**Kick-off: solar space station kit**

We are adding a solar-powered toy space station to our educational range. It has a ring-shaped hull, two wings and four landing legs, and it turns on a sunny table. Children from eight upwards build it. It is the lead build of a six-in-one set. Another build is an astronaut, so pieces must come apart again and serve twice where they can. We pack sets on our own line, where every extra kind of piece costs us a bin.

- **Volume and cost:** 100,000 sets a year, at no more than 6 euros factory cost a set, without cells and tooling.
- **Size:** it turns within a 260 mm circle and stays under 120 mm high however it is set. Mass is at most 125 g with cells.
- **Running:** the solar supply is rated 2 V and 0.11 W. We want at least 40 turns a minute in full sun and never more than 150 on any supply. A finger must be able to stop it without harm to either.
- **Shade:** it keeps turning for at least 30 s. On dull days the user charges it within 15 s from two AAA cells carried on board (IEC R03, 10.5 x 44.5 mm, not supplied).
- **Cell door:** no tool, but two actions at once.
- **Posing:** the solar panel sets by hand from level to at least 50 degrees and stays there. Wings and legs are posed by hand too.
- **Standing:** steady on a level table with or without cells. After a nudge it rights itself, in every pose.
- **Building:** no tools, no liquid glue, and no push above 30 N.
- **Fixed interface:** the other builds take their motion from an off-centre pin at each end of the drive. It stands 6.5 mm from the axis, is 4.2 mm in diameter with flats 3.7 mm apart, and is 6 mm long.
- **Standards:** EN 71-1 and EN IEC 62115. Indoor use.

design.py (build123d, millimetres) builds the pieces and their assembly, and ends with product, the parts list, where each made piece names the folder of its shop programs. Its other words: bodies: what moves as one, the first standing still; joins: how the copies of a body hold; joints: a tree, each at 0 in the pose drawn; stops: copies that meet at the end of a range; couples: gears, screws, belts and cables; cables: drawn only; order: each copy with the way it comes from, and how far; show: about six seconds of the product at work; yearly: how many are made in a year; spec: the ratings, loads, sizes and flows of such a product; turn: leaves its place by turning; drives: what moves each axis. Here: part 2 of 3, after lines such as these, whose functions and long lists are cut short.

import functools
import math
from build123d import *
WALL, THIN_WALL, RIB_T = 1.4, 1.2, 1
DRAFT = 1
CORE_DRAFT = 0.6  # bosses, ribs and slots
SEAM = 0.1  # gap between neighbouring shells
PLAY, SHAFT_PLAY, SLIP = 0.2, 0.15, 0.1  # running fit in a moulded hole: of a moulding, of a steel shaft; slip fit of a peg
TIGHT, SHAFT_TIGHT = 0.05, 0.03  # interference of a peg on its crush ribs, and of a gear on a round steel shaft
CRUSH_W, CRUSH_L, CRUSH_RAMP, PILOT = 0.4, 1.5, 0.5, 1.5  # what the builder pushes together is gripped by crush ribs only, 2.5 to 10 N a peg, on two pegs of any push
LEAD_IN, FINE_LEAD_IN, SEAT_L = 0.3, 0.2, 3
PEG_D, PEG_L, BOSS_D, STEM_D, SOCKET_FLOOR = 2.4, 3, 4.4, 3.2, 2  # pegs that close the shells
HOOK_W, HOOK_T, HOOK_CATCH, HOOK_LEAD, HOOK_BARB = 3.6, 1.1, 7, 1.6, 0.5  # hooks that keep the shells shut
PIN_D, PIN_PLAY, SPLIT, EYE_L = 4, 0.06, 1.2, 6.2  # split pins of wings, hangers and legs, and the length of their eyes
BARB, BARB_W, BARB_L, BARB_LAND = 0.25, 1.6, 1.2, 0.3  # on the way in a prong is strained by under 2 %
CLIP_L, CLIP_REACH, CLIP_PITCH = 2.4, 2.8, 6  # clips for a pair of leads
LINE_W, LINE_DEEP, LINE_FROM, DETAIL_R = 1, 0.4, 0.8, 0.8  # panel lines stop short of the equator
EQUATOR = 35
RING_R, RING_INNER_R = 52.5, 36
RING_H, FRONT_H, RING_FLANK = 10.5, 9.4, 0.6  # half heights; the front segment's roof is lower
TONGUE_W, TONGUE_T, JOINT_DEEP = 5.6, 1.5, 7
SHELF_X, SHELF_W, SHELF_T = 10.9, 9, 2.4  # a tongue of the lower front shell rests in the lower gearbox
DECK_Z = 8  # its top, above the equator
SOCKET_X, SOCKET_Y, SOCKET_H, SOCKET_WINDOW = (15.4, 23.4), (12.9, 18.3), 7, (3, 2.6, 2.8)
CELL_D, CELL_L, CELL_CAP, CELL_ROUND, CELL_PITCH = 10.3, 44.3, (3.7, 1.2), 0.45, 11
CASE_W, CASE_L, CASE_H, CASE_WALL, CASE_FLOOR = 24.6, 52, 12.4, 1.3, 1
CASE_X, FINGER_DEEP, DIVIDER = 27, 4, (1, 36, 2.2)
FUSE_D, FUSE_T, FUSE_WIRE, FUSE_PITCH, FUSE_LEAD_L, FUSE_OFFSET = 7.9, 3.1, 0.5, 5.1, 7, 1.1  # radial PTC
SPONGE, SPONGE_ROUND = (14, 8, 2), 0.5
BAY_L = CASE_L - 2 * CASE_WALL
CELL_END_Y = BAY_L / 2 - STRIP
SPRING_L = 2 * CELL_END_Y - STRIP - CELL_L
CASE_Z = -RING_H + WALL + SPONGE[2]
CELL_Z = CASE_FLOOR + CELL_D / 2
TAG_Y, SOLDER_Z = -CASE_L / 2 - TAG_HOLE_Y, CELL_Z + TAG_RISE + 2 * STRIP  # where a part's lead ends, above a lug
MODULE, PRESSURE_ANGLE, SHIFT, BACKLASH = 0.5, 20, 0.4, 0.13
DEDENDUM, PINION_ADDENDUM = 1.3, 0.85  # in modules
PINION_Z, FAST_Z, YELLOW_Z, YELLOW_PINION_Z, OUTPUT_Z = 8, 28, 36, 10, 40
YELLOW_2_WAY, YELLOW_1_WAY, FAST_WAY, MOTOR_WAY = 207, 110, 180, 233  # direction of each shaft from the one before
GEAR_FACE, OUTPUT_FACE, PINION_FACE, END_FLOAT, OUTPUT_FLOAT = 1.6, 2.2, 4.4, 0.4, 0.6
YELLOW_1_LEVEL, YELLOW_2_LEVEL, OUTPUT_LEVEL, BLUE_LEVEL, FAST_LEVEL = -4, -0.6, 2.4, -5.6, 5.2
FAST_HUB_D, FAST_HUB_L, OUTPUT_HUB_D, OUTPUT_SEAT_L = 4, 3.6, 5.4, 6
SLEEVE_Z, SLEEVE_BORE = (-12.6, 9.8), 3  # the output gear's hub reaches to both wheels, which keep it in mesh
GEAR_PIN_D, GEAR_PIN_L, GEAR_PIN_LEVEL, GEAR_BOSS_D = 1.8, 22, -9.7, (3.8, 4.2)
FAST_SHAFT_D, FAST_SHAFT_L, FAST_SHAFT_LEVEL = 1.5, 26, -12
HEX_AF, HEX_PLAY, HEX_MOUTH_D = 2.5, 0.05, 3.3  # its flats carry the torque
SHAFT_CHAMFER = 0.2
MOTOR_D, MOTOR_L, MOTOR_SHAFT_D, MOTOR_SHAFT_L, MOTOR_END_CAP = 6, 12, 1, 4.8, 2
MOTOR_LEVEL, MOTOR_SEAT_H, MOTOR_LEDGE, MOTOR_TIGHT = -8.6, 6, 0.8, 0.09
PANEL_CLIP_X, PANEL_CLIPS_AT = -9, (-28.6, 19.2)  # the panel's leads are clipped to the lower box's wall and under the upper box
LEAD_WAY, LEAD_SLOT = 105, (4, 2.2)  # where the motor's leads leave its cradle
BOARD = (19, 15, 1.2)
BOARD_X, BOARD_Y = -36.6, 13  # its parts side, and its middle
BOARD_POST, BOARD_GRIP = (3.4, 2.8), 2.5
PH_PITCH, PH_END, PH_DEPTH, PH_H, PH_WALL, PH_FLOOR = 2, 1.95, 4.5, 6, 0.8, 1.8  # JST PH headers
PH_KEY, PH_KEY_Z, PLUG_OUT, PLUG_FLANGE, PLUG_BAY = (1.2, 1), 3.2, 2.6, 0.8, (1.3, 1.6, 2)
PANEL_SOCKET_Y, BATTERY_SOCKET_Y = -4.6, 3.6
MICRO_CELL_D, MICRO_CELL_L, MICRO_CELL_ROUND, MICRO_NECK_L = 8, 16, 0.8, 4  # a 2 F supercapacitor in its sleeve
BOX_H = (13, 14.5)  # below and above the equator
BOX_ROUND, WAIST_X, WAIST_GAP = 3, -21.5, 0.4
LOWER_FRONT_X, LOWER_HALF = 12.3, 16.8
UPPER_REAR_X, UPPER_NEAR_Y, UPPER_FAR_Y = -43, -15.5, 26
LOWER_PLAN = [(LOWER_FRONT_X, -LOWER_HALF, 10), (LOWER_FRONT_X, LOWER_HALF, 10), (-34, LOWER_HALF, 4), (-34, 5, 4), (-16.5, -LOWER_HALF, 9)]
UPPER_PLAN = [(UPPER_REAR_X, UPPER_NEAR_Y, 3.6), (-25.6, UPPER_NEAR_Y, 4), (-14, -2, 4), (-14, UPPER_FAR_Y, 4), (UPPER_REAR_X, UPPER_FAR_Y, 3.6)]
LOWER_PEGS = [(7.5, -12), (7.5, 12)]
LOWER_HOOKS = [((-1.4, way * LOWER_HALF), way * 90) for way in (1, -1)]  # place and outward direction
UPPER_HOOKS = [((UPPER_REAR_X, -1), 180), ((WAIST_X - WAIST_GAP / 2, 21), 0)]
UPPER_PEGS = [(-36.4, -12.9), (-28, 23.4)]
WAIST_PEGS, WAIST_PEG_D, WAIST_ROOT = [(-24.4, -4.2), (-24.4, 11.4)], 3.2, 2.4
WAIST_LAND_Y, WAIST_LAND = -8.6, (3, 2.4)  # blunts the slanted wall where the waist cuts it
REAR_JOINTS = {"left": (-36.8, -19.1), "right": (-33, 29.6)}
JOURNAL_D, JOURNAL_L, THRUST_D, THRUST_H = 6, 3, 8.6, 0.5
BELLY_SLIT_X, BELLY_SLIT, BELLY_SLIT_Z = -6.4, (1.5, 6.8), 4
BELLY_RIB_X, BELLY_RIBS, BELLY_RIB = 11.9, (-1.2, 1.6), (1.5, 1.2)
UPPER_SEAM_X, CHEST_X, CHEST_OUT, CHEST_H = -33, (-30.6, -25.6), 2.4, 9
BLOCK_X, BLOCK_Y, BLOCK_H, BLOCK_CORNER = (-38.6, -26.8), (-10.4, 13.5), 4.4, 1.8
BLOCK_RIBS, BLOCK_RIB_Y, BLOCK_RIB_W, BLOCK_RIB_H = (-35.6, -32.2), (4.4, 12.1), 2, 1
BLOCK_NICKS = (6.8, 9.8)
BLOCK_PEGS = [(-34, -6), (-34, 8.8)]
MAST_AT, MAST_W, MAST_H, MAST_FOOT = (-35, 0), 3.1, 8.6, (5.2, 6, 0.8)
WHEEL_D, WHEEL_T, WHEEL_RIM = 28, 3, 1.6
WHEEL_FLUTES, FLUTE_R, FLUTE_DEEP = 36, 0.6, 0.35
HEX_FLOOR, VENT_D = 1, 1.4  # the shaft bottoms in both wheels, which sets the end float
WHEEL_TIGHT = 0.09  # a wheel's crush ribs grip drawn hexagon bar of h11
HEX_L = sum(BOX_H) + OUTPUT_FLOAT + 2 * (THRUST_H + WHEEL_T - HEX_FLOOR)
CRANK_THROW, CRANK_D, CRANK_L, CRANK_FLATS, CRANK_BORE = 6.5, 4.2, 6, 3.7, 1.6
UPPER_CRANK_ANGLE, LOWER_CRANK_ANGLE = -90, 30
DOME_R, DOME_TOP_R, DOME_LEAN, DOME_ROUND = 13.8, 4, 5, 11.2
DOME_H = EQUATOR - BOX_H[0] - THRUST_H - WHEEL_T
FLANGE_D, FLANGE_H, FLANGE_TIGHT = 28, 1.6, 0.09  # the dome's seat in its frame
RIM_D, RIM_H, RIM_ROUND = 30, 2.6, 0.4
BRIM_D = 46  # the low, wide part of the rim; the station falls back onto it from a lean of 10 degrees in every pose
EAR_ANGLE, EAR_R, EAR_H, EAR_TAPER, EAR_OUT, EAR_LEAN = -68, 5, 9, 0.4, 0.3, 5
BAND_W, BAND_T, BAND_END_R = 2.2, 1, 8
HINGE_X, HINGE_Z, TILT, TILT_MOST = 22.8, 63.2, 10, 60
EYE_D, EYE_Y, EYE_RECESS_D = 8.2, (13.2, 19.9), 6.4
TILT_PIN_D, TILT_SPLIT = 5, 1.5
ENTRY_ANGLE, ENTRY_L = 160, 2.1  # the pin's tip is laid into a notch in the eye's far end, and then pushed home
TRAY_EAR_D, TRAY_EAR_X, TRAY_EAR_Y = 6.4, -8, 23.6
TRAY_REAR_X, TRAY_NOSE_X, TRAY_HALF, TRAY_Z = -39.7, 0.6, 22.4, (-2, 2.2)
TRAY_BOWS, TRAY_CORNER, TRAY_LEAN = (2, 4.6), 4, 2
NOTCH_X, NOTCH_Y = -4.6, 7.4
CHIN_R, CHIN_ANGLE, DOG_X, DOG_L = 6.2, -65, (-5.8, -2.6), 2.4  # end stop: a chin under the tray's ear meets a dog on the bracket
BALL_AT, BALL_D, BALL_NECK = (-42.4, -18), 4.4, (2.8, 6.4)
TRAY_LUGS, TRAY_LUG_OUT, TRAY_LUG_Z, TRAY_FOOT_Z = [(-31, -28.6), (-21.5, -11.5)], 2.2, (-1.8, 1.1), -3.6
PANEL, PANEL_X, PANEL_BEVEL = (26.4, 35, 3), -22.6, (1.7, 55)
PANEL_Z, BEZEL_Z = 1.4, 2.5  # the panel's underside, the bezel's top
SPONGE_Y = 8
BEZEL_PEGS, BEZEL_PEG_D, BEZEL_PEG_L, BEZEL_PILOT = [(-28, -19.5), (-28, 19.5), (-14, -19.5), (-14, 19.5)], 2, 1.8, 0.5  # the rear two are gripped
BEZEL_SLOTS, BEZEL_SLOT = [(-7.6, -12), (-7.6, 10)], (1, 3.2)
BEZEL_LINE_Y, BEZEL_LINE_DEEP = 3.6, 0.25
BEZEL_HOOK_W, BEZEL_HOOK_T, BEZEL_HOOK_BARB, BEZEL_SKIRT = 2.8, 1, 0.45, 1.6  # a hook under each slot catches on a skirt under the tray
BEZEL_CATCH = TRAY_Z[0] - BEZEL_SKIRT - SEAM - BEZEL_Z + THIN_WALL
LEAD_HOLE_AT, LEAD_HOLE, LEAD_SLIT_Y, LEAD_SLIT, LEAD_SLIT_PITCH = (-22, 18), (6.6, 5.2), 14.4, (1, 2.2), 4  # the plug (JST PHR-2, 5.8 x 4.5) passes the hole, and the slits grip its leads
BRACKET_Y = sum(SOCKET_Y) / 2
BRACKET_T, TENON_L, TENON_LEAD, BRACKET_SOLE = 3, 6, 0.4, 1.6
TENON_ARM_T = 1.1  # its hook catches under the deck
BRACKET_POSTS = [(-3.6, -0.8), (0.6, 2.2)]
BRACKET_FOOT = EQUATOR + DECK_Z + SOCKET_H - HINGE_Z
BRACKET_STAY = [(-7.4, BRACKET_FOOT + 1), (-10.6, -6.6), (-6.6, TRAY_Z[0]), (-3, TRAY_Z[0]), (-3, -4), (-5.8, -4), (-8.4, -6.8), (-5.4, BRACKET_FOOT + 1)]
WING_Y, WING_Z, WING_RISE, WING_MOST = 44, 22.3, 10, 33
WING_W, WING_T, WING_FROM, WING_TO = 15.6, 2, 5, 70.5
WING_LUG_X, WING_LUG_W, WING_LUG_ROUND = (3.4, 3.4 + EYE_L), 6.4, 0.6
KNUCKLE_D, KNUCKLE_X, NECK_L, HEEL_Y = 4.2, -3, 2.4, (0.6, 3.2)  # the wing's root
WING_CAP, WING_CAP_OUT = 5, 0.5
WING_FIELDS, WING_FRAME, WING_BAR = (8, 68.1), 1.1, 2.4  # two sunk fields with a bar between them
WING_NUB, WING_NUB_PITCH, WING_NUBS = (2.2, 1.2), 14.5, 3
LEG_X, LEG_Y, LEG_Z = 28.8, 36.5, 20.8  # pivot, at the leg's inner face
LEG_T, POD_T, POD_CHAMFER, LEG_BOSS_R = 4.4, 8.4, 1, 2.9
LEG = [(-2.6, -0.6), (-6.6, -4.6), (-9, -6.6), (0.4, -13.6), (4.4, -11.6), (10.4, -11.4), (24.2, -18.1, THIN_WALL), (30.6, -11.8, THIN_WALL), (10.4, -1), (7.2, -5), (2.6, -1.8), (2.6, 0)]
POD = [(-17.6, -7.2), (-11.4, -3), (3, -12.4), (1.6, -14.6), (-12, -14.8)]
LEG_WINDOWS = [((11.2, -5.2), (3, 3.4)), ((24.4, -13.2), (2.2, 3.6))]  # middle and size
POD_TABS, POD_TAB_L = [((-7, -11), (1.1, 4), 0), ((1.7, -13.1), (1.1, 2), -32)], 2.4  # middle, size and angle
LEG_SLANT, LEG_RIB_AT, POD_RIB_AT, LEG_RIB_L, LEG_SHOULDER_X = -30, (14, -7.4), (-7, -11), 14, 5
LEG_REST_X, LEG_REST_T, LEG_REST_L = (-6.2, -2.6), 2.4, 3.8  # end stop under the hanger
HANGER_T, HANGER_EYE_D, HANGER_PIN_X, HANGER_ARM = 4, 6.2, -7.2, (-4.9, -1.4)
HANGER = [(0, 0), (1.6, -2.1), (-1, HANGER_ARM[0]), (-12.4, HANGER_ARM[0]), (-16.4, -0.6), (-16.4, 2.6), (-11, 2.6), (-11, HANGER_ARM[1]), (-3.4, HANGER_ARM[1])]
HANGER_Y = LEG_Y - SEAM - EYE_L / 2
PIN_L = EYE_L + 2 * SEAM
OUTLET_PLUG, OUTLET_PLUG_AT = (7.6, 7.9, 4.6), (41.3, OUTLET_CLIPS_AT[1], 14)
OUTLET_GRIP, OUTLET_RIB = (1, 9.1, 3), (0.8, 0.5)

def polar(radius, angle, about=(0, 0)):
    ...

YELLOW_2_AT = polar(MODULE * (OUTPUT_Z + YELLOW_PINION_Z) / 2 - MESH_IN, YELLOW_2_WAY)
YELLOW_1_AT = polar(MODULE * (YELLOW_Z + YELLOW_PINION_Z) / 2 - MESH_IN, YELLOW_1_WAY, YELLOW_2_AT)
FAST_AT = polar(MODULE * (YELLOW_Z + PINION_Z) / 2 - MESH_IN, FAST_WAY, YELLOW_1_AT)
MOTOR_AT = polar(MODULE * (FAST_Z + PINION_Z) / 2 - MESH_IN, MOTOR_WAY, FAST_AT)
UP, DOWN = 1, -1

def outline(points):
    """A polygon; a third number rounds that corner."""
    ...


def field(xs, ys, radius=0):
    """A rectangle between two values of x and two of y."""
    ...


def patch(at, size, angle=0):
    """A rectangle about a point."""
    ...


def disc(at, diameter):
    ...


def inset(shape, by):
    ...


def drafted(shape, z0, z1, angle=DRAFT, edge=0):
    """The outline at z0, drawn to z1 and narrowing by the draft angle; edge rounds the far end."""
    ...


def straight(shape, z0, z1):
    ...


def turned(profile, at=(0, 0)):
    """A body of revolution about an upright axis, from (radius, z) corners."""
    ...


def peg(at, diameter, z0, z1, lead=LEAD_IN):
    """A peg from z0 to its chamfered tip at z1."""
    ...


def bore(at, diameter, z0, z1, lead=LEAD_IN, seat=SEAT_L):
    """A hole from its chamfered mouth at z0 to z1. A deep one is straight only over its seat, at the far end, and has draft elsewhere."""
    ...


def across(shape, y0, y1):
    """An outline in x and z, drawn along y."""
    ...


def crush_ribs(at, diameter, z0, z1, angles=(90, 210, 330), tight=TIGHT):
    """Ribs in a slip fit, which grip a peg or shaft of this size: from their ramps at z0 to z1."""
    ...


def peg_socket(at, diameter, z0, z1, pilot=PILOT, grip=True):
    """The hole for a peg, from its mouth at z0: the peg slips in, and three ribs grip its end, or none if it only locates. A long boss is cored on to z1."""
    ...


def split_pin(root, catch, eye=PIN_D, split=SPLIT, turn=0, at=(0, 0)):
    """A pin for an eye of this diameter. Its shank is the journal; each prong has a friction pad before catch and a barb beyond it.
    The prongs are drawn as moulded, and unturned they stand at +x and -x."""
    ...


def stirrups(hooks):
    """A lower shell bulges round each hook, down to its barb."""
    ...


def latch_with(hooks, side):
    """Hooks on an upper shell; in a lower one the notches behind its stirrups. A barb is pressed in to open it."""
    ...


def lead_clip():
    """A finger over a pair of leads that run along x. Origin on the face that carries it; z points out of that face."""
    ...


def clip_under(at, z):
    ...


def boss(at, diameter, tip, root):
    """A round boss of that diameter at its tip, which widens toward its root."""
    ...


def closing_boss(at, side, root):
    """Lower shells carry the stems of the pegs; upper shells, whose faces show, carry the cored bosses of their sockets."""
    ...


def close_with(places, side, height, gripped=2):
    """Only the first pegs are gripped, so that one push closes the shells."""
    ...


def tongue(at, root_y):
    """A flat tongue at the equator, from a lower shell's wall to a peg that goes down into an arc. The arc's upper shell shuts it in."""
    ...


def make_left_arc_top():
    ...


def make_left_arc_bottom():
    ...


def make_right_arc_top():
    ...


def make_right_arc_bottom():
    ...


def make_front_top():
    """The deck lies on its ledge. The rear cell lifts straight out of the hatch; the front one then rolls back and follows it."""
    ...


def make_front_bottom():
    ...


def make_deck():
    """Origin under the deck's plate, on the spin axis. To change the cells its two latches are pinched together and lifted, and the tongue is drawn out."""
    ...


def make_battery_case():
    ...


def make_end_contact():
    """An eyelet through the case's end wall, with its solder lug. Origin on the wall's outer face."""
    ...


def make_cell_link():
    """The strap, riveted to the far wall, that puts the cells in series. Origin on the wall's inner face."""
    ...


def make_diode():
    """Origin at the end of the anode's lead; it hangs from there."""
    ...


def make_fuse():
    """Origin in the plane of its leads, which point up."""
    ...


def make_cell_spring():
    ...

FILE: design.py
def make_cell():
    r, cap_r, shoulder = CELL_D / 2, CELL_CAP[0] / 2, CELL_L - CELL_CAP[1]
    return turned([(0, 0), (r, 0, CELL_ROUND), (r, shoulder, CELL_ROUND), (cap_r, shoulder), (cap_r, CELL_L), (0, CELL_L)])


def make_sponge():
    with BuildPart() as pad:
        with BuildSketch():
            RectangleRounded(*SPONGE[:2], SPONGE_ROUND)
        extrude(amount=SPONGE[2])
    return pad.part


# ======== Gearbox shells
def box_height(side):
    return BOX_H[side == UP]


def box_body(plan, side, under=0.0):
    return drafted(inset(outline(plan), under) if under else outline(plan), 0, side * (box_height(side) - under), DRAFT, BOX_ROUND - under)


def beyond_waist(way, side):
    """All that lies ahead of the waist (way 1) or behind it (way -1)."""
    return drafted(field((WAIST_X + way * WAIST_GAP / 2, way * RING_R), (-RING_R, RING_R)), 0, side * (box_height(side) + 2), CORE_DRAFT)


@functools.cache
def lower_box_skin(side):
    height = side * box_height(side)
    with BuildPart() as skin:
        add(box_body(LOWER_PLAN, side))
        add(beyond_waist(1, side), mode=Mode.INTERSECT)
        add(straight(disc((0, 0), THRUST_D), height, height + side * THRUST_H))
        add(bore((0, 0), JOURNAL_D + PLAY, height + side * THRUST_H, height + side * (THRUST_H - JOURNAL_L)), mode=Mode.SUBTRACT)
        add(drafted(patch((BELLY_SLIT_X, -LOWER_HALF), BELLY_SLIT), height, side * BELLY_SLIT_Z), mode=Mode.SUBTRACT)
        for y in BELLY_RIBS:
            add(drafted(patch((BELLY_RIB_X, y), BELLY_RIB), 0, side * (box_height(side) - BOX_ROUND), CORE_DRAFT))
        if side == DOWN:
            stirrups(LOWER_HOOKS)
    return skin.part


def waist_tongue(at):
    """Reaches from the lower box onto the upper box's floor, or under its roof. Closed, the boxes can't leave these pegs."""
    with BuildSketch() as sketch:
        add(field((at[0], WAIST_X + WAIST_ROOT), (at[1] - TONGUE_W / 2, at[1] + TONGUE_W / 2)))
        add(disc(at, TONGUE_W))
    return sketch.sketch


def lower_box(side):
    height = box_height(side)
    floor = side * (height - WALL)
    gear_l = GEAR_FACE + PINION_FACE
    tips = {at: level + gear_l + END_FLOAT if side == UP else level for at, level in ((YELLOW_1_AT, YELLOW_1_LEVEL), (YELLOW_2_AT, YELLOW_2_LEVEL))}
    with BuildPart() as room:
        add(box_body(LOWER_PLAN, side, WALL))
        add(drafted(patch((WAIST_X, WAIST_LAND_Y), WAIST_LAND), 0, side * (height - BOX_ROUND), CORE_DRAFT))
        add(straight(disc((0, 0), THRUST_D), side * (height + THRUST_H - JOURNAL_L), floor), mode=Mode.SUBTRACT)
        for at in LOWER_PEGS:
            add(closing_boss(at, side, floor), mode=Mode.SUBTRACT)
    with BuildPart() as shell:
        add(lower_box_skin(side))
        add(room.part, mode=Mode.SUBTRACT)
        close_with(LOWER_PEGS, side, height)
        latch_with(LOWER_HOOKS, side)
        if side == UP:
            add(Plane((PANEL_CLIP_X, LOWER_HALF, CLIP_L / 2), x_dir=(0, 0, 1), z_dir=(0, 1, 0)) * lead_clip())
        else:
            add(straight(patch((LOWER_FRONT_X, 0), (4 * WALL, SHELF_W + 2 * PLAY)), 0, -SHELF_T), mode=Mode.SUBTRACT)
        for at, tip in tips.items():  # the gear pins drop into blind bosses, and the shells shut them in
            add(boss(at, GEAR_BOSS_D[side == UP], tip, floor))
            end = GEAR_PIN_LEVEL + GEAR_PIN_L + PLAY if side == UP else GEAR_PIN_LEVEL
            add(bore(at, GEAR_PIN_D + (SLIP if side == UP else SLIP / 2), tip, end, FINE_LEAD_IN), mode=Mode.SUBTRACT)
        for at in WAIST_PEGS:
            add(straight(waist_tongue(at), floor, floor - side * TONGUE_T))
            add(straight(disc(at, TONGUE_W), floor, floor - side * PEG_L))
            add(peg_socket(at, WAIST_PEG_D, floor, floor - side * PEG_L, PILOT + LEAD_IN), mode=Mode.SUBTRACT)
    return shell.part


def make_lower_box_top():
    return lower_box(UP)


def make_lower_box_bottom():
    return lower_box(DOWN)


def socket_width(ways):
    return PH_PITCH * (ways - 1) + 2 * PH_END


@functools.cache
def upper_box_skin(side):
    height = side * box_height(side)
    with BuildPart() as skin:
        add(box_body(UPPER_PLAN, side))
        add(beyond_waist(-1, side), mode=Mode.INTERSECT)
        with BuildPart(mode=Mode.SUBTRACT):  # the seam across the near shoulder
            add(drafted(field((UPPER_SEAM_X - LINE_W / 2, UPPER_SEAM_X + LINE_W / 2), (UPPER_NEAR_Y - 1, BLOCK_Y[0])), side * LINE_FROM, height + side, -CORE_DRAFT))
            add(box_body(UPPER_PLAN, side, LINE_DEEP), mode=Mode.SUBTRACT)
        add(drafted(field(CHEST_X, (UPPER_NEAR_Y - CHEST_OUT, UPPER_NEAR_Y + 1), DETAIL_R), 0, side * CHEST_H))
        if side == UP:
            for at in BLOCK_PEGS:
                add(peg_socket(at, PEG_D, height, height - PEG_L), mode=Mode.SUBTRACT)
        else:
            stirrups(UPPER_HOOKS)
    return skin.part


def upper_box(side):
    height = box_height(side)
    floor = side * (height - WALL)
    board_xs = (BOARD_X - SEAM, BOARD_X + BOARD[2] + SEAM)
    with BuildPart() as room:
        add(box_body(UPPER_PLAN, side, WALL))
        add(drafted(field((WAIST_X - WALL, 0), (LOWER_HALF - WALL, RING_R)), side * height, 0, CORE_DRAFT), mode=Mode.SUBTRACT)
        add(drafted(field((CHEST_X[0] + WALL, CHEST_X[1] - WALL), (UPPER_NEAR_Y - CHEST_OUT + WALL, UPPER_NEAR_Y + 2 * WALL)), 0, side * (CHEST_H - WALL)))
        for at in UPPER_PEGS:
            add(closing_boss(at, side, side * height), mode=Mode.SUBTRACT)
        if side == UP:
            for at in BLOCK_PEGS:
                add(boss(at, BOSS_D, height - PEG_L, height), mode=Mode.SUBTRACT)
            add(boss(MOTOR_AT, PEG_D, MOTOR_LEVEL + MOTOR_L + MOTOR_SHAFT_L + END_FLOAT, height), mode=Mode.SUBTRACT)  # keeps motor and pinion down
    with BuildPart() as shell:
        add(upper_box_skin(side))
        add(room.part, mode=Mode.SUBTRACT)
        close_with(UPPER_PEGS, side, height, 0)  # the waist's two pegs are gripped in the same push
        latch_with(UPPER_HOOKS, side)
        for at in WAIST_PEGS:
            add(peg(at, WAIST_PEG_D, floor, floor - side * (PEG_L + LEAD_IN)))
        tip = FAST_LEVEL + FAST_HUB_L + END_FLOAT if side == UP else BLUE_LEVEL
        add(boss(FAST_AT, GEAR_BOSS_D[side == UP], tip, floor))
        add(bore(FAST_AT, FAST_SHAFT_D + SHAFT_PLAY, tip, side * height, FINE_LEAD_IN), mode=Mode.SUBTRACT)
        for way in (1, -1):  # grooved posts for the board's corners
            with BuildPart():
                end = BOARD_Y + way * BOARD[0] / 2
                add(drafted(patch((sum(board_xs) / 2, end - way * SEAM), BOARD_POST), side * (BOARD[1] / 2 - BOARD_GRIP), floor, -CORE_DRAFT))
                add(straight(field(board_xs, (end + way * PLAY, end - way * BOARD_POST[1])), 0, side * (BOARD[1] / 2 + (side == UP) * END_FLOAT)), mode=Mode.SUBTRACT)
        for y, ways in ((PANEL_SOCKET_Y, 2), (BATTERY_SOCKET_Y, 3)):
            add(straight(patch((UPPER_REAR_X, BOARD_Y + y), (3 * WALL, socket_width(ways) + 2 * PLAY)), 0, side * (PH_DEPTH / 2 + PLAY)), mode=Mode.SUBTRACT)
        if side == DOWN:
            with BuildPart():  # the motor's cradle, open toward the board for its leads
                add(boss(MOTOR_AT, MOTOR_D + 2 * RIB_T, MOTOR_LEVEL + MOTOR_SEAT_H, floor))
                add(bore(MOTOR_AT, MOTOR_D - MOTOR_TIGHT, MOTOR_LEVEL + MOTOR_SEAT_H, MOTOR_LEVEL), mode=Mode.SUBTRACT)
                add(drafted(disc(MOTOR_AT, MOTOR_D - 2 * MOTOR_LEDGE), MOTOR_LEVEL, floor), mode=Mode.SUBTRACT)
                add(drafted(patch(polar(MOTOR_D / 2, LEAD_WAY, MOTOR_AT), LEAD_SLOT, LEAD_WAY), MOTOR_LEVEL + MOTOR_SEAT_H, floor, CORE_DRAFT), mode=Mode.SUBTRACT)
            add(tongue(REAR_JOINTS["left"], UPPER_NEAR_Y))
            add(tongue(REAR_JOINTS["right"], UPPER_FAR_Y))
            clip_under(PANEL_CLIPS_AT, -height)
    return shell.part


def make_upper_box_top():
    return upper_box(UP)


def make_upper_box_bottom():
    return upper_box(DOWN)


def make_mast_block():
    """Origin on the spin axis, at the level of its rim."""
    plan = field(BLOCK_X, BLOCK_Y, BLOCK_CORNER)
    with BuildPart() as block:
        add(drafted(plan, 0, BLOCK_H, 2 * DRAFT, DETAIL_R))
        add(drafted(inset(plan, THIN_WALL), 0, BLOCK_H - WALL, 2 * DRAFT), mode=Mode.SUBTRACT)
        add(straight(patch(MAST_AT, MAST_FOOT[:2]), BLOCK_H, BLOCK_H + MAST_FOOT[2]))
        add(drafted(patch(MAST_AT, (MAST_W, MAST_W)), BLOCK_H, BLOCK_H + MAST_H, CORE_DRAFT, LEAD_IN))
        for x in BLOCK_RIBS:
            add(straight(field((x - BLOCK_RIB_W / 2, x + BLOCK_RIB_W / 2), BLOCK_RIB_Y), BLOCK_H, BLOCK_H + BLOCK_RIB_H))
        for y in BLOCK_NICKS:
            add(straight(field(BLOCK_X, (y - LINE_W / 2, y + LINE_W / 2)), BLOCK_H + BLOCK_RIB_H, BLOCK_H + BLOCK_RIB_H - LINE_DEEP), mode=Mode.SUBTRACT)
        for at in BLOCK_PEGS:
            add(straight(disc(at, STEM_D), 0, BLOCK_H - WALL))
            add(peg(at, PEG_D, 0, -PEG_L))
    return block.part


# ======== Gears and shafts
def gear_outline(teeth, shift):
    """Involute teeth, one of them on +x. Pinions are shifted out and wheels in by the same amount; the wheels give most of the backlash."""
    pitch_r, alpha = MODULE * teeth / 2, math.radians(PRESSURE_ANGLE)
    base_r, root_r = pitch_r * math.cos(alpha), pitch_r + MODULE * (shift - DEDENDUM)
    tip_r = pitch_r + MODULE * (shift + (PINION_ADDENDUM if shift > 0 else 1))

    def half_tooth(r):
        roll = math.acos(min(base_r / r, 1))
        at_pitch = (MODULE * (math.pi / 2 + 2 * shift * math.tan(alpha)) - BACKLASH * (0.3 if shift > 0 else 0.7)) / (2 * pitch_r)
        return math.degrees(at_pitch + math.tan(alpha) - alpha - math.tan(roll) + roll)

    start_r = max(base_r, root_r)
    radii = (start_r, (start_r + tip_r) / 2, tip_r)
    with BuildLine() as tooth:
        for way in (1, -1):
            ThreePointArc(*[polar(r, way * half_tooth(r)) for r in radii])
            if root_r < start_r:
                Line(polar(root_r, way * half_tooth(start_r)), polar(start_r, way * half_tooth(start_r)))
        ThreePointArc(*[polar(tip_r, way * half_tooth(tip_r)) for way in (-1, 0, 1)])
        ThreePointArc(*[polar(root_r, a) for a in (half_tooth(start_r), 180 / teeth, 360 / teeth - half_tooth(start_r))])
    with BuildSketch() as sketch:
        make_face([edge.rotate(Axis.Z, 360 * k / teeth) for k in range(teeth) for edge in tooth.edges()])
    return sketch.sketch


def hexagon(across_flats):
    with BuildSketch() as sketch:
        RegularPolygon(across_flats / 2, 6, major_radius=False)
    return sketch.sketch


def hex_mouth(z):
    """The lead-in of a hexagonal hole that rises from z."""
    return turned([(0, z), (HEX_MOUTH_D / 2, z), (0, z + HEX_MOUTH_D / 2)])


def hex_ribs(end, tight=TIGHT):
    """Crush ribs on three flats of a hexagonal hole that rises to end."""
    return crush_ribs((0, 0), HEX_AF, end - CRUSH_L, end, tight=tight)


def pinion(shaft_d):
    with BuildPart() as gear:
        extrude(gear_outline(PINION_Z, SHIFT), amount=PINION_FACE)
        add(bore((0, 0), shaft_d - SHAFT_TIGHT, 0, PINION_FACE, LEAD_IN / 2), mode=Mode.SUBTRACT)
    return gear.part


def make_motor_pinion():
    return pinion(MOTOR_SHAFT_D)


def make_blue_pinion():
    return pinion(FAST_SHAFT_D)


def make_fast_gear():
    with BuildPart() as gear:
        extrude(gear_outline(FAST_Z, -SHIFT), amount=GEAR_FACE)
        add(straight(disc((0, 0), FAST_HUB_D), GEAR_FACE, FAST_HUB_L))
        add(bore((0, 0), FAST_SHAFT_D - SHAFT_TIGHT, 0, FAST_HUB_L, FINE_LEAD_IN), mode=Mode.SUBTRACT)
    return gear.part


def make_yellow_gear():
    with BuildPart() as gear:
        extrude(gear_outline(YELLOW_Z, -SHIFT), amount=GEAR_FACE)
        add(straight(gear_outline(YELLOW_PINION_Z, SHIFT), GEAR_FACE, GEAR_FACE + PINION_FACE))
        add(bore((0, 0), GEAR_PIN_D + SHAFT_PLAY, 0, GEAR_FACE + PINION_FACE, FINE_LEAD_IN), mode=Mode.SUBTRACT)
    return gear.part


def make_output_gear():
    with BuildPart() as gear:
        extrude(gear_outline(OUTPUT_Z, -SHIFT), amount=OUTPUT_FACE)
        for seat_end, end in zip((0, OUTPUT_SEAT_L), SLEEVE_Z):
            add(drafted(disc((0, 0), OUTPUT_HUB_D), 0, end, CORE_DRAFT))
            add(boss((0, 0), SLEEVE_BORE, seat_end, end), mode=Mode.SUBTRACT)
        add(straight(hexagon(HEX_AF + HEX_PLAY), 0, OUTPUT_SEAT_L), mode=Mode.SUBTRACT)
        add(hex_ribs(OUTPUT_SEAT_L))
        add(turned([(0, 0), (SLEEVE_BORE / 2, 0), (0, SLEEVE_BORE / 2)]), mode=Mode.SUBTRACT)
    return gear.part


def round_shaft(diameter, length):
    with BuildPart() as shaft:
        Cylinder(diameter / 2, length, align=(Align.CENTER, Align.CENTER, Align.MIN))
        chamfer(shaft.edges().filter_by(GeomType.CIRCLE), SHAFT_CHAMFER)
    return shaft.part


def make_gear_pin():
    return round_shaft(GEAR_PIN_D, GEAR_PIN_L)


def make_fast_shaft():
    return round_shaft(FAST_SHAFT_D, FAST_SHAFT_L)


def make_hex_shaft():
    with BuildPart() as shaft:
        extrude(hexagon(HEX_AF), amount=HEX_L)
    return shaft.part


# ======== Crank wheels and dome
def crank_section(at, less=0.0):
    """The crank pin, with the two flats that drive the dome."""
    with BuildSketch() as sketch:
        with Locations(at):
            Circle((CRANK_D - less) / 2)
            Rectangle(CRANK_FLATS - less, 2 * CRANK_D, mode=Mode.INTERSECT)
    return sketch.sketch


def make_crank_wheel():
    """Origin on the face toward the gearbox. The hub is the output shaft's journal."""
    pin_at, floor, tip = (CRANK_THROW, 0), WHEEL_T - HEX_FLOOR, WHEEL_T + CRANK_L
    with BuildSketch() as rim:
        Circle(WHEEL_D / 2)
        with PolarLocations(WHEEL_D / 2 + FLUTE_R - FLUTE_DEEP, WHEEL_FLUTES, 180 / WHEEL_FLUTES):
            Circle(FLUTE_R, mode=Mode.SUBTRACT)
    with BuildSketch() as dish:
        Circle(WHEEL_D / 2 - WHEEL_RIM)
        Circle(THRUST_D / 2, mode=Mode.SUBTRACT)
    with BuildPart() as wheel:
        extrude(rim.sketch, amount=WHEEL_T)
        add(drafted(dish.sketch, 0, WHEEL_T - WALL, 2 * DRAFT), mode=Mode.SUBTRACT)
        add(peg((0, 0), JOURNAL_D, 0, -JOURNAL_L))
        add(straight(hexagon(HEX_AF + HEX_PLAY), floor - SEAT_L, floor), mode=Mode.SUBTRACT)
        add(drafted(hexagon(HEX_AF + HEX_PLAY), floor - SEAT_L, -JOURNAL_L, -CORE_DRAFT), mode=Mode.SUBTRACT)
        add(hex_mouth(-JOURNAL_L), mode=Mode.SUBTRACT)
        add(hex_ribs(floor, WHEEL_TIGHT))
        add(straight(disc((0, 0), VENT_D), floor, WHEEL_T), mode=Mode.SUBTRACT)
        add(straight(crank_section(pin_at), WHEEL_T, WHEEL_T + SEAT_L))
        add(drafted(crank_section(pin_at), WHEEL_T + SEAT_L, tip - LEAD_IN))
        add(drafted(crank_section(pin_at, PLAY), tip - LEAD_IN, tip, 30))
        add(drafted(disc(pin_at, CRANK_BORE), tip, WHEEL_T), mode=Mode.SUBTRACT)
    return wheel.part


def dome_body(under=0.0):
    r, top = DOME_R - under, DOME_H - under
    return turned([(0, 0), (r, 0), (r - top * math.tan(math.radians(DOME_LEAN)), top, DOME_ROUND - under), (0, top)])


@functools.cache
def dome_skin():
    with BuildPart() as skin:
        add(dome_body())
        add(straight(disc((0, 0), FLANGE_D), 0, FLANGE_H))
        add(straight(disc((0, 0), 2 * DOME_TOP_R), DOME_H - RIB_T, DOME_H))
        add(straight(crank_section((0, 0), -SLIP), DOME_H, DOME_H - CRANK_L), mode=Mode.SUBTRACT)
        for size, angles in ((CRANK_FLATS, (0, 180)), (CRANK_D, (90, 270))):
            add(crush_ribs((0, 0), size, DOME_H - SEAT_L + CRUSH_L, DOME_H - CRANK_L, angles))
        add(drafted(crank_section((0, 0), -2 * LEAD_IN), DOME_H, DOME_H - LEAD_IN - FINE_LEAD_IN, 45), mode=Mode.SUBTRACT)
    return skin.part


def make_dome():
    with BuildPart() as room:
        add(dome_body(WALL))
        add(boss((0, 0), CRANK_D + 2 * THIN_WALL, DOME_H - CRANK_L, DOME_H), mode=Mode.SUBTRACT)
    with BuildPart() as dome:
        add(dome_skin())
        add(room.part, mode=Mode.SUBTRACT)
    return dome.part


def frame_room():
    """What the dome takes up in its frame."""
    with BuildPart() as room:
        add(dome_body(-SEAM / 2))
        add(straight(disc((0, 0), FLANGE_D + SLIP), 0, FLANGE_H))
        add(crush_ribs((0, 0), FLANGE_D, FLANGE_H - CRUSH_L, FLANGE_H, tight=FLANGE_TIGHT), mode=Mode.SUBTRACT)
    return room.part

def make_dome_frame():
    """A rim with a low brim to stand on and an ear on each side, along x; from each ear a band runs up to the crown. It is pressed over the dome's flange."""
    foot, head = EAR_R + 1.5 * EAR_TAPER, EAR_R + EAR_TAPER / 2
    with BuildPart() as ears:
        extrude(Plane.YZ * outline([(-foot, 0), (-head, EAR_H, EAR_R), (head, EAR_H, EAR_R), (foot, 0)]), amount=RIM_D, both=True)
        add(drafted(disc((0, 0), RIM_D + 2 * EAR_OUT), 0, DOME_H, EAR_LEAN), mode=Mode.INTERSECT)
    with BuildPart() as bands:
        add(dome_body(-SEAM / 2 - BAND_T))
        add(drafted(patch((0, 0), (2 * RIM_D, BAND_W)), 0, DOME_H), mode=Mode.INTERSECT)
        add(drafted(disc((0, 0), 2 * BAND_END_R), DOME_H, 0), mode=Mode.SUBTRACT)
    with BuildPart() as frame:
        add(drafted(disc((0, 0), RIM_D), 0, RIM_H, DRAFT, RIM_ROUND))
        add(drafted(disc((0, 0), BRIM_D), 0, WALL, DRAFT, RIM_ROUND))
        add(ears.part)
        add(bands.part)
        add(frame_room(), mode=Mode.SUBTRACT)
    return frame.part


# ======== Solar module
def tray_plan(less=0.0):
    """Bowed front and rear, with the notch for the bracket's eye."""
    front, rear = TRAY_NOSE_X - TRAY_BOWS[1], TRAY_REAR_X + TRAY_BOWS[0]
    with BuildSketch() as plan:
        with BuildLine():
            ThreePointArc((front, -TRAY_HALF), (TRAY_NOSE_X, 0), (front, TRAY_HALF))
            ThreePointArc((rear, -TRAY_HALF), (TRAY_REAR_X, 0), (rear, TRAY_HALF))
            for way in (1, -1):
                Line((front, way * TRAY_HALF), (rear, way * TRAY_HALF))
        make_face()
        fillet([v for v in plan.vertices() if v.X < front - 1 or v.Y < 0], TRAY_CORNER)
        add(field((NOTCH_X, TRAY_NOSE_X + 1), (NOTCH_Y, TRAY_HALF + 1)), mode=Mode.SUBTRACT)
        if less:
            offset(amount=-less, kind=Kind.INTERSECTION)
    return plan.sketch


def make_tray():
    low, high = TRAY_Z
    floor, ear_y, chin = low + THIN_WALL, EYE_Y[1] + SEAM, polar(CHIN_R, CHIN_ANGLE)
    with BuildPart() as tray:
        add(drafted(tray_plan(), 0, high, TRAY_LEAN))
        add(drafted(tray_plan(), 0, low, TRAY_LEAN))
        for xs in TRAY_LUGS:
            for way in (1, -1):
                add(straight(field(xs, (way * (TRAY_HALF - RIB_T), way * (TRAY_HALF + TRAY_LUG_OUT))), *TRAY_LUG_Z))
        for way in (1, -1):
            add(straight(field(TRAY_LUGS[0], (way * (TRAY_HALF - RIB_T), way * (TRAY_HALF + TRAY_LUG_OUT / 2))), TRAY_LUG_Z[0], TRAY_FOOT_Z))
        with Locations((*BALL_AT, 0)):
            Sphere(BALL_D / 2)
        add(Plane.YZ * straight(disc((BALL_AT[1], 0), BALL_NECK[0]), BALL_AT[0], BALL_AT[0] + BALL_NECK[1]))
        add(across(disc((0, 0), TRAY_EAR_D), ear_y, TRAY_EAR_Y))
        add(across(outline([(0, 0), (TRAY_EAR_D / 2, 0), (TRAY_EAR_D / 2 - SEAM, chin[1]), chin]), ear_y, TRAY_EAR_Y))
        add(straight(field((TRAY_EAR_X, 0), (ear_y, TRAY_EAR_Y)), low, high))
        add(drafted(tray_plan(THIN_WALL), high, floor), mode=Mode.SUBTRACT)
        add(Plane.ZX * split_pin(ear_y, EYE_Y[0] + LINE_DEEP - SEAM, TILT_PIN_D, TILT_SPLIT, 90))
        for way in (1, -1):
            add(straight(patch((PANEL_X, way * SPONGE_Y), (SPONGE[0] + RIB_T, SPONGE[1] + RIB_T)), floor, PANEL_Z - SPONGE[2]))
            add(straight(patch((LEAD_HOLE_AT[0] + way * LEAD_SLIT_PITCH / 2, LEAD_SLIT_Y + PLAY), LEAD_SLIT), low, floor), mode=Mode.SUBTRACT)
        add(straight(patch(LEAD_HOLE_AT, LEAD_HOLE), low, floor), mode=Mode.SUBTRACT)
        for x, y in BEZEL_SLOTS:
            edge, ys = x - BEZEL_SLOT[0] / 2 + SEAM, (y - BEZEL_SLOT[1] / 2, y + BEZEL_SLOT[1] / 2)
            add(straight(field((edge - BEZEL_HOOK_T - BEZEL_HOOK_BARB - PLAY, edge), ys), low, floor), mode=Mode.SUBTRACT)
            add(straight(field((edge, edge + THIN_WALL), ys), low, low - BEZEL_SKIRT))
        for at in BEZEL_PEGS:
            add(straight(disc(at, BOSS_D), floor, BEZEL_Z - THIN_WALL))
            add(peg_socket(at, BEZEL_PEG_D, BEZEL_Z - THIN_WALL, floor, BEZEL_PILOT, at in BEZEL_PEGS[:2]), mode=Mode.SUBTRACT)
    return tray.part


def make_bezel():
    """Origin under its plate, above the tilt axis."""
    catch, lean = BEZEL_CATCH, SEAM / 2
    arm = outline([(-BEZEL_HOOK_T - lean, 0), (0, 0), (lean, catch), (BEZEL_HOOK_BARB, catch), (BEZEL_HOOK_BARB, catch - BARB_LAND), (0, catch - BARB_L), (lean - BEZEL_HOOK_T, catch - BARB_L)])
    with BuildPart() as bezel:
        extrude(tray_plan(THIN_WALL + SEAM), amount=THIN_WALL)
        add(straight(patch((PANEL_X, 0), (PANEL[0] + 2 * SEAM, PANEL[1] + 2 * SEAM)), 0, THIN_WALL), mode=Mode.SUBTRACT)
        for at in BEZEL_SLOTS:
            add(straight(patch(at, BEZEL_SLOT), THIN_WALL, 0), mode=Mode.SUBTRACT)
            add(Pos(at[0] - BEZEL_SLOT[0] / 2, at[1]) * across(arm, -BEZEL_HOOK_W / 2, BEZEL_HOOK_W / 2))
        for at in BEZEL_PEGS:
            add(peg(at, BEZEL_PEG_D, 0, -BEZEL_PEG_L))
        for y in (BEZEL_LINE_Y, -BEZEL_LINE_Y):
            add(straight(field((PANEL_X, TRAY_NOSE_X), (y - LINE_W / 2, y + LINE_W / 2)), THIN_WALL, THIN_WALL - BEZEL_LINE_DEEP), mode=Mode.SUBTRACT)
    return bezel.part


def make_solar_panel():
    with BuildPart() as panel:
        shoulder = PANEL[2] - PANEL_BEVEL[0]
        Box(*PANEL[:2], shoulder, align=(Align.CENTER, Align.CENTER, Align.MIN))
        add(drafted(patch((0, 0), PANEL[:2]), shoulder, PANEL[2], PANEL_BEVEL[1]))
    return panel.part


def make_bracket():
    """Origin where the eye's axis, z, meets the middle of the frame; y is up in the product."""
    rear, front = (x - HINGE_X for x in SOCKET_X)
    near, far = (BRACKET_Y - y for y in EYE_Y)
    half, tip, dog_top = BRACKET_T / 2, BRACKET_FOOT - TENON_L, TRAY_Z[0] - PLAY
    dog = [*[polar(r, CHIN_ANGLE - TILT_MOST) for r in (TRAY_EAR_D / 2 + PLAY, CHIN_R)], (DOG_X[0], dog_top - WALL), *[(x, dog_top) for x in DOG_X]]
    back, catch = rear + THIN_WALL, BRACKET_FOOT - SOCKET_H - WALL - PLAY
    arm = back + TENON_ARM_T
    with BuildSketch() as frame:
        add(field((arm + RIB_T, front - THIN_WALL), (tip, BRACKET_FOOT)))
        chamfer(frame.vertices().group_by(Axis.Y)[0], TENON_LEAD)
        add(field((back, front - THIN_WALL), (BRACKET_FOOT - SEAT_L, BRACKET_FOOT)))
        add(outline([(back, BRACKET_FOOT), (back, catch), (back - HOOK_BARB, catch), (back - HOOK_BARB, catch - BARB_LAND), (back + PLAY, catch - WALL), (arm, catch - WALL), (arm, BRACKET_FOOT)]))
        add(field((rear, BRACKET_POSTS[-1][1]), (BRACKET_FOOT, BRACKET_FOOT + BRACKET_SOLE)))
        for xs in BRACKET_POSTS:
            add(field(xs, (BRACKET_FOOT, -EYE_D / 4)))
        add(outline(BRACKET_STAY))
    with BuildPart() as bracket:
        extrude(frame.sketch, amount=half, both=True)
        for end in (near, far):
            add(drafted(disc((0, 0), EYE_D), 0, end, CORE_DRAFT))
        add(bore((0, 0), TILT_PIN_D, far, near), mode=Mode.SUBTRACT)
        add(straight(disc((0, 0), EYE_RECESS_D), near, near - LINE_DEEP), mode=Mode.SUBTRACT)
        add(straight(patch(polar(EYE_D / 2, ENTRY_ANGLE), (EYE_D, TILT_PIN_D + SLIP), ENTRY_ANGLE), far, far + ENTRY_L), mode=Mode.SUBTRACT)
        add(drafted(outline(dog), 0, far - DOG_L, CORE_DRAFT))
    return bracket.part


# ======== Wings and legs
def make_wing():
    """Origin on its hinge, which lies along x; the blade points to -y."""
    half, top, root_x = WING_W / 2, WING_T / 2, WING_LUG_X[0] - SEAM
    middle = sum(WING_FIELDS) / 2
    with BuildPart() as wing:
        with BuildSketch():
            add(outline([(KNUCKLE_X, 0), (KNUCKLE_X, -NECK_L), (-half, -WING_FROM - 1), (-half, -WING_TO), (half, -WING_TO), (half, -WING_FROM - 1), (root_x, -WING_FROM), (root_x, 0)]))
            add(field((-half - WING_CAP_OUT, half + WING_CAP_OUT), (-WING_TO, WING_CAP - WING_TO), DETAIL_R))
            with Locations((0, -middle)):
                with GridLocations(WING_W, WING_NUB_PITCH, 2, WING_NUBS):
                    Rectangle(*WING_NUB)
        extrude(amount=top, both=True)
        for ys in ((-WING_FIELDS[0], WING_BAR / 2 - middle), (-WING_BAR / 2 - middle, -WING_FIELDS[1])):
            add(straight(field((WING_FRAME - half, half - WING_FRAME), ys), top, top - LINE_DEEP), mode=Mode.SUBTRACT)
        add(Plane.YZ * straight(disc((0, 0), KNUCKLE_D), KNUCKLE_X, root_x))
        add(straight(field((KNUCKLE_X, root_x), HEEL_Y), 0, EQUATOR - RING_H - WING_Z))  # the heel that stops it level
        add(Plane.YZ * split_pin(root_x, root_x + PIN_L))
    return wing.part


def leg_skin():
    """The left leg with its foot pod, before it is hollowed."""
    with BuildSketch() as plan:
        add(outline(LEG))
        Circle(LEG_BOSS_R)
    with BuildPart() as skin:
        add(drafted(plan.sketch, 0, LEG_T))
        add(drafted(outline(POD), 0, POD_T))
        chamfer(skin.edges().group_by(Axis.Z)[-1], POD_CHAMFER)
    return skin.part


def leg(hand):
    """Origin on its pivot at the open inner face; x points to the toe, y up, z outward on the left leg."""
    with BuildSketch() as hollow:
        add(inset(outline([corner[:2] for corner in LEG]), THIN_WALL))
        add(field((POD[0][0], LEG_SHOULDER_X), (HANGER_ARM[0] - LEG_REST_T, LEG_BOSS_R)), mode=Mode.SUBTRACT)
        add(patch(LEG_RIB_AT, (RIB_T, LEG_RIB_L), LEG_SLANT), mode=Mode.SUBTRACT)
        add(inset(outline(POD), -SEAM), mode=Mode.SUBTRACT)
    with BuildPart() as part:
        add(leg_skin())
        for pocket in hollow.faces():
            add(drafted(pocket, 0, LEG_T - WALL), mode=Mode.SUBTRACT)
        with BuildPart(mode=Mode.SUBTRACT):
            add(drafted(inset(outline(POD), THIN_WALL + SEAM), 0, POD_T - WALL))
            add(drafted(patch(POD_RIB_AT, (THIN_WALL + SEAM, LEG_RIB_L)), POD_T, 0, CORE_DRAFT), mode=Mode.SUBTRACT)
        for at, size in LEG_WINDOWS:
            add(straight(patch(at, size, LEG_SLANT), LEG_T, LEG_T - WALL - SEAM), mode=Mode.SUBTRACT)
        add(split_pin(0, -PIN_L, turn=90))
        add(drafted(field(LEG_REST_X, (HANGER_ARM[0] - LEG_REST_T, HANGER_ARM[0])), 0, -LEG_REST_L, CORE_DRAFT))
        for tab in POD_TABS:
            add(straight(patch(*tab), 0, -POD_TAB_L))
        if hand == "right":
            mirror(about=Plane.XY, mode=Mode.REPLACE)
    return part.part


def make_left_leg():
    return leg("left")


def make_right_leg():
    return leg("right")


def make_hanger():
    """Origin at the middle of its eye; x points to the leg's toe, y up."""
    with BuildPart() as hanger:
        extrude(outline(HANGER), amount=HANGER_T / 2, both=True)
        for way in (1, -1):
            add(drafted(disc((0, 0), HANGER_EYE_D), 0, way * EYE_L / 2, CORE_DRAFT))
            add(bore((0, 0), PIN_D, way * EYE_L / 2, 0, FINE_LEAD_IN), mode=Mode.SUBTRACT)
        add(Plane.ZX * split_pin(HANGER_ARM[1], HANGER_ARM[1] + PIN_L, turn=90, at=(0, HANGER_PIN_X)))
    return hanger.part


# ======== Electrics
def make_motor():
    with BuildPart() as can:
        Cylinder(MOTOR_D / 2, MOTOR_L, align=(Align.CENTER, Align.CENTER, Align.MIN))
        chamfer(can.edges().filter_by(GeomType.CIRCLE), LEAD_IN)
        add(straight(disc((0, 0), MOTOR_SHAFT_D + TIGHT), MOTOR_END_CAP, MOTOR_L), mode=Mode.SUBTRACT)
    return can.part


def make_motor_shaft():
    return peg((0, 0), MOTOR_SHAFT_D, MOTOR_END_CAP, MOTOR_L + MOTOR_SHAFT_L, SHAFT_CHAMFER / 2)


def make_motor_board():
    with BuildPart() as board:
        Box(*BOARD, align=(Align.CENTER, Align.CENTER, Align.MIN))
    return board.part


def socket_room(ways):
    """The room for a PH plug, with its keyway."""
    with BuildPart() as room:
        add(straight(patch((0, 0), (socket_width(ways) - 2 * PH_WALL, PH_DEPTH - 2 * PH_WALL)), PH_FLOOR, PH_H))
        add(straight(patch((0, PH_DEPTH / 2), (PH_KEY[0] + PLAY, 2 * PH_KEY[1])), PH_KEY_Z - PLAY, PH_H))
    return room.part


def socket(ways):
    with BuildPart() as body:
        add(straight(patch((0, 0), (socket_width(ways), PH_DEPTH)), 0, PH_H))
        add(socket_room(ways), mode=Mode.SUBTRACT)
    return body.part


def make_panel_socket():
    return socket(2)


def make_battery_socket():
    return socket(3)


def plug(ways):
    wall, end = PH_WALL - TIGHT / 2, PH_H + PLUG_OUT
    with BuildPart() as body:
        add(straight(patch((0, 0), (socket_width(ways) - 2 * wall, PH_DEPTH - 2 * wall)), PH_FLOOR, end))
        add(straight(patch((0, PH_DEPTH / 2 - PH_KEY[1] / 2 - SEAM), PH_KEY), PH_KEY_Z, end))
        add(straight(patch((0, 0), (socket_width(ways) - SEAM, PH_DEPTH)), end - PLUG_FLANGE, end))
    return body.part


def make_panel_plug():
    end = PH_H + PLUG_OUT
    with BuildPart() as body:
        add(plug(2))
        for way in (1, -1):
            add(straight(patch((way * PH_PITCH / 2, 0), PLUG_BAY[:2]), end, end - PLUG_BAY[2]), mode=Mode.SUBTRACT)
    return body.part


def make_micro_battery():
    """A supercapacitor, sleeved in line onto its plug."""
    r, neck = MICRO_CELL_D / 2, PH_H + PLUG_OUT
    can, end = neck + MICRO_NECK_L, neck + MICRO_NECK_L + MICRO_CELL_L
    with BuildPart() as battery:
        add(plug(3))
        add(turned([(0, neck), (PH_DEPTH / 2 - PLAY, neck), (r, can), (r, end, MICRO_CELL_ROUND), (0, end)]))
    return battery.part


def make_charger_plug():
    """Its mouth points to +x."""
    length, _, height = OUTLET_PLUG
    with BuildPart() as body:
        Box(*OUTLET_PLUG)
        with Locations((-length / 2, 0, 0)):
            Box(*OUTLET_GRIP, align=(Align.MIN, Align.CENTER, Align.CENTER))
        with Locations((0, 0, height / 2)):
            with GridLocations(0, 2 * PH_PITCH, 1, 2):
                Box(length, *OUTLET_RIB, align=(Align.CENTER, Align.CENTER, Align.MIN))
        add(Plane.YZ.offset(length / 2 - PH_H) * socket_room(3), mode=Mode.SUBTRACT)
    return body.part


# ======== Places
def meshing(turn, teeth, other_teeth, way):
    """The turn of a gear that lies in the direction way from one with this turn, tooth in gap."""
    return way + 180 + 180 / other_teeth + (way - turn) * teeth / other_teeth


YELLOW_2_TURN = meshing(LOWER_CRANK_ANGLE, OUTPUT_Z, YELLOW_PINION_Z, YELLOW_2_WAY)
YELLOW_1_TURN = meshing(YELLOW_2_TURN, YELLOW_Z, YELLOW_PINION_Z, YELLOW_1_WAY)
FAST_TURN = meshing(YELLOW_1_TURN, YELLOW_Z, PINION_Z, FAST_WAY)
MOTOR_TURN = meshing(FAST_TURN, FAST_Z, PINION_Z, MOTOR_WAY)
RING = Location((0, 0, EQUATOR))
PEDESTAL = Location((*polar(CRANK_THROW, LOWER_CRANK_ANGLE), 0), (0, 0, LOWER_CRANK_ANGLE))
TRAY = Location((HINGE_X, 0, HINGE_Z), (0, TILT, 0))
CASE = RING * Location((CASE_X, 0, CASE_Z))
FUSE = CASE * Location(((FUSE_PITCH - CELL_PITCH) / 2, TAG_Y, SOLDER_Z - FUSE_LEAD_L))  # on the rear cell's minus lug
DIODE = CASE * Location((CELL_PITCH / 2, TAG_Y, SOLDER_Z))  # on the front cell's plus lug
BOARD_FACE = RING * Plane((BOARD_X, BOARD_Y, 0), x_dir=(0, 1, 0), z_dir=(-1, 0, 0)).location
WINGS = [Rot(0, 0, turn) * Location((0, -WING_Y, WING_Z), (-WING_RISE, 0, 0)) for turn in (0, 180)]


def on_shaft(at, level, turn=0):
    return RING * Location((*at, level), (0, 0, turn))


def leg_place(turn, y):
    return Rot(0, 0, turn) * Location((LEG_X, y, LEG_Z), (90, 0, 0))


def in_bay(way, start):
    """Along a cell's bay, from the contact that carries its spring."""
    return CASE * Rot(0, 0, 0 if way > 0 else 180) * Location((-CELL_PITCH / 2, start - CELL_END_Y, CELL_Z), (-90, 0, 0))


if __name__ == "__main__":
    wheel, yellow_gear, gear_pin, sponge = make_crank_wheel(), make_yellow_gear(), make_gear_pin(), make_sponge()
    wing, left_leg, right_leg, hanger = make_wing(), make_left_leg(), make_right_leg(), make_hanger()
    end_contact, cell_spring, cell = make_end_contact(), make_cell_spring(), make_cell()
    assembly = Compound(children=[
        PEDESTAL * make_dome(),  # Dome-1
        PEDESTAL * Rot(0, 0, EAR_ANGLE) * make_dome_frame(),  # Dome frame-1
        on_shaft((0, 0), -BOX_H[0] - THRUST_H, LOWER_CRANK_ANGLE) * Rot(180, 0, 0) * wheel,  # Crank wheel-1
        on_shaft((0, 0), BOX_H[1] + THRUST_H + OUTPUT_FLOAT, UPPER_CRANK_ANGLE) * wheel,  # Crank wheel-2
        on_shaft((0, 0), HEX_FLOOR - BOX_H[0] - THRUST_H - WHEEL_T, LOWER_CRANK_ANGLE) * make_hex_shaft(),  # Hex shaft-1
        on_shaft((0, 0), OUTPUT_LEVEL, LOWER_CRANK_ANGLE) * make_output_gear(),  # Output gear-1
        on_shaft(YELLOW_1_AT, YELLOW_1_LEVEL, YELLOW_1_TURN) * yellow_gear,  # Yellow gear-1
        on_shaft(YELLOW_2_AT, YELLOW_2_LEVEL, YELLOW_2_TURN) * yellow_gear,  # Yellow gear-2
        *[on_shaft(at, GEAR_PIN_LEVEL) * gear_pin for at in (YELLOW_1_AT, YELLOW_2_AT)],  # Gear pin
        on_shaft(FAST_AT, FAST_SHAFT_LEVEL) * make_fast_shaft(),  # Fast shaft-1
        on_shaft(FAST_AT, BLUE_LEVEL, FAST_TURN) * make_blue_pinion(),  # Blue pinion-1
        on_shaft(FAST_AT, FAST_LEVEL, FAST_TURN) * make_fast_gear(),  # Fast gear-1
        on_shaft(MOTOR_AT, MOTOR_LEVEL) * make_motor(),  # Motor-1
        on_shaft(MOTOR_AT, MOTOR_LEVEL) * make_motor_shaft(),  # Motor shaft-1
        on_shaft(MOTOR_AT, MOTOR_LEVEL + MOTOR_L + MOTOR_SHAFT_L - PINION_FACE, MOTOR_TURN) * make_motor_pinion(),  # Motor pinion-1
        BOARD_FACE * Pos(0, 0, -BOARD[2]) * make_motor_board(),  # Motor board-1
        BOARD_FACE * Pos(PANEL_SOCKET_Y, 0) * make_panel_socket(),  # Panel socket-1
        BOARD_FACE * Pos(BATTERY_SOCKET_Y, 0) * make_battery_socket(),  # Battery socket-1
        BOARD_FACE * Pos(PANEL_SOCKET_Y, 0) * make_panel_plug(),  # Panel plug-1
        BOARD_FACE * Pos(BATTERY_SOCKET_Y, 0) * make_micro_battery(),  # Micro battery-1
        RING * make_lower_box_bottom(),  # Lower box bottom-1
        RING * make_lower_box_top(),  # Lower box top-1
        RING * make_upper_box_bottom(),  # Upper box bottom-1
        RING * make_upper_box_top(),  # Upper box top-1
        RING * Pos(0, 0, BOX_H[1]) * make_mast_block(),  # Mast block-1
        RING * make_left_arc_bottom(),  # Left arc bottom-1
        RING * make_left_arc_top(),  # Left arc top-1
        RING * make_right_arc_bottom(),  # Right arc bottom-1
        RING * make_right_arc_top(),  # Right arc top-1
        RING * make_front_bottom(),  # Front bottom-1
        RING * make_front_top(),  # Front top-1
        RING * Pos(0, 0, DECK_Z - WALL) * make_deck(),  # Deck-1
        CASE * make_battery_case(),  # Battery case-1
        *[CASE * Pos(pole * CELL_PITCH / 2, -CASE_L / 2, CELL_Z) * end_contact for pole in (-1, 1)],  # End contact
        CASE * Pos(0, BAY_L / 2, CELL_Z) * make_cell_link(),  # Cell link-1
        FUSE * make_fuse(),  # Fuse-1
        DIODE * make_diode(),  # Diode-1
        *[in_bay(way, 0) * cell_spring for way in (1, -1)],  # Cell spring
        *[in_bay(way, SPRING_L) * cell for way in (1, -1)],  # Cell
        CASE * Location((0, 0, -SPONGE[2]), (0, 0, 90)) * sponge,  # Sponge-1
        *[TRAY * Pos(PANEL_X, way * SPONGE_Y, PANEL_Z - SPONGE[2]) * sponge for way in (1, -1)],  # Sponge
        Location((HINGE_X, BRACKET_Y, HINGE_Z), (90, 0, 0)) * make_bracket(),  # Bracket-1
        TRAY * make_tray(),  # Tray-1
        TRAY * Pos(0, 0, BEZEL_Z - THIN_WALL) * make_bezel(),  # Bezel-1
        TRAY * Pos(PANEL_X, 0, PANEL_Z) * make_solar_panel(),  # Solar panel-1
        *[place * wing for place in WINGS],  # Wing
        *[leg_place(turn, y) * hanger for y in (-HANGER_Y, HANGER_Y) for turn in (0, 180)],  # Hanger
        *[leg_place(turn, -LEG_Y) * left_leg for turn in (0, 180)],  # Left leg
        *[leg_place(turn, LEG_Y) * right_leg for turn in (0, 180)],  # Right leg
        Location(OUTLET_PLUG_AT) * make_charger_plug(),  # Charger plug-1
    ])


def made(name, finish, material="ABS", **words):
    return {name: {"folder": name.lower().replace(" ", "_"), "material": material, "finish": finish, **words}}


def point(place, *local):
    return [round(v, 2) for v in (place * Pos(*local)).position]


def lead(diameter, colour, *stretches):
    """A stranded lead through its points; each stretch is a body and the points that it carries."""
    way = [(body, Vector(p)) for body, points in stretches for p in points]
    heading = [(way[min(k + 1, len(way) - 1)][1] - way[max(k - 1, 0)][1]).normalized() for k in range(len(way))]
    return {"d": diameter, "finish": colour + " plastic", "through": [[body, [round(v, 2) for v in p], [round(v, 3) for v in d]] for (body, p), d in zip(way, heading)]}
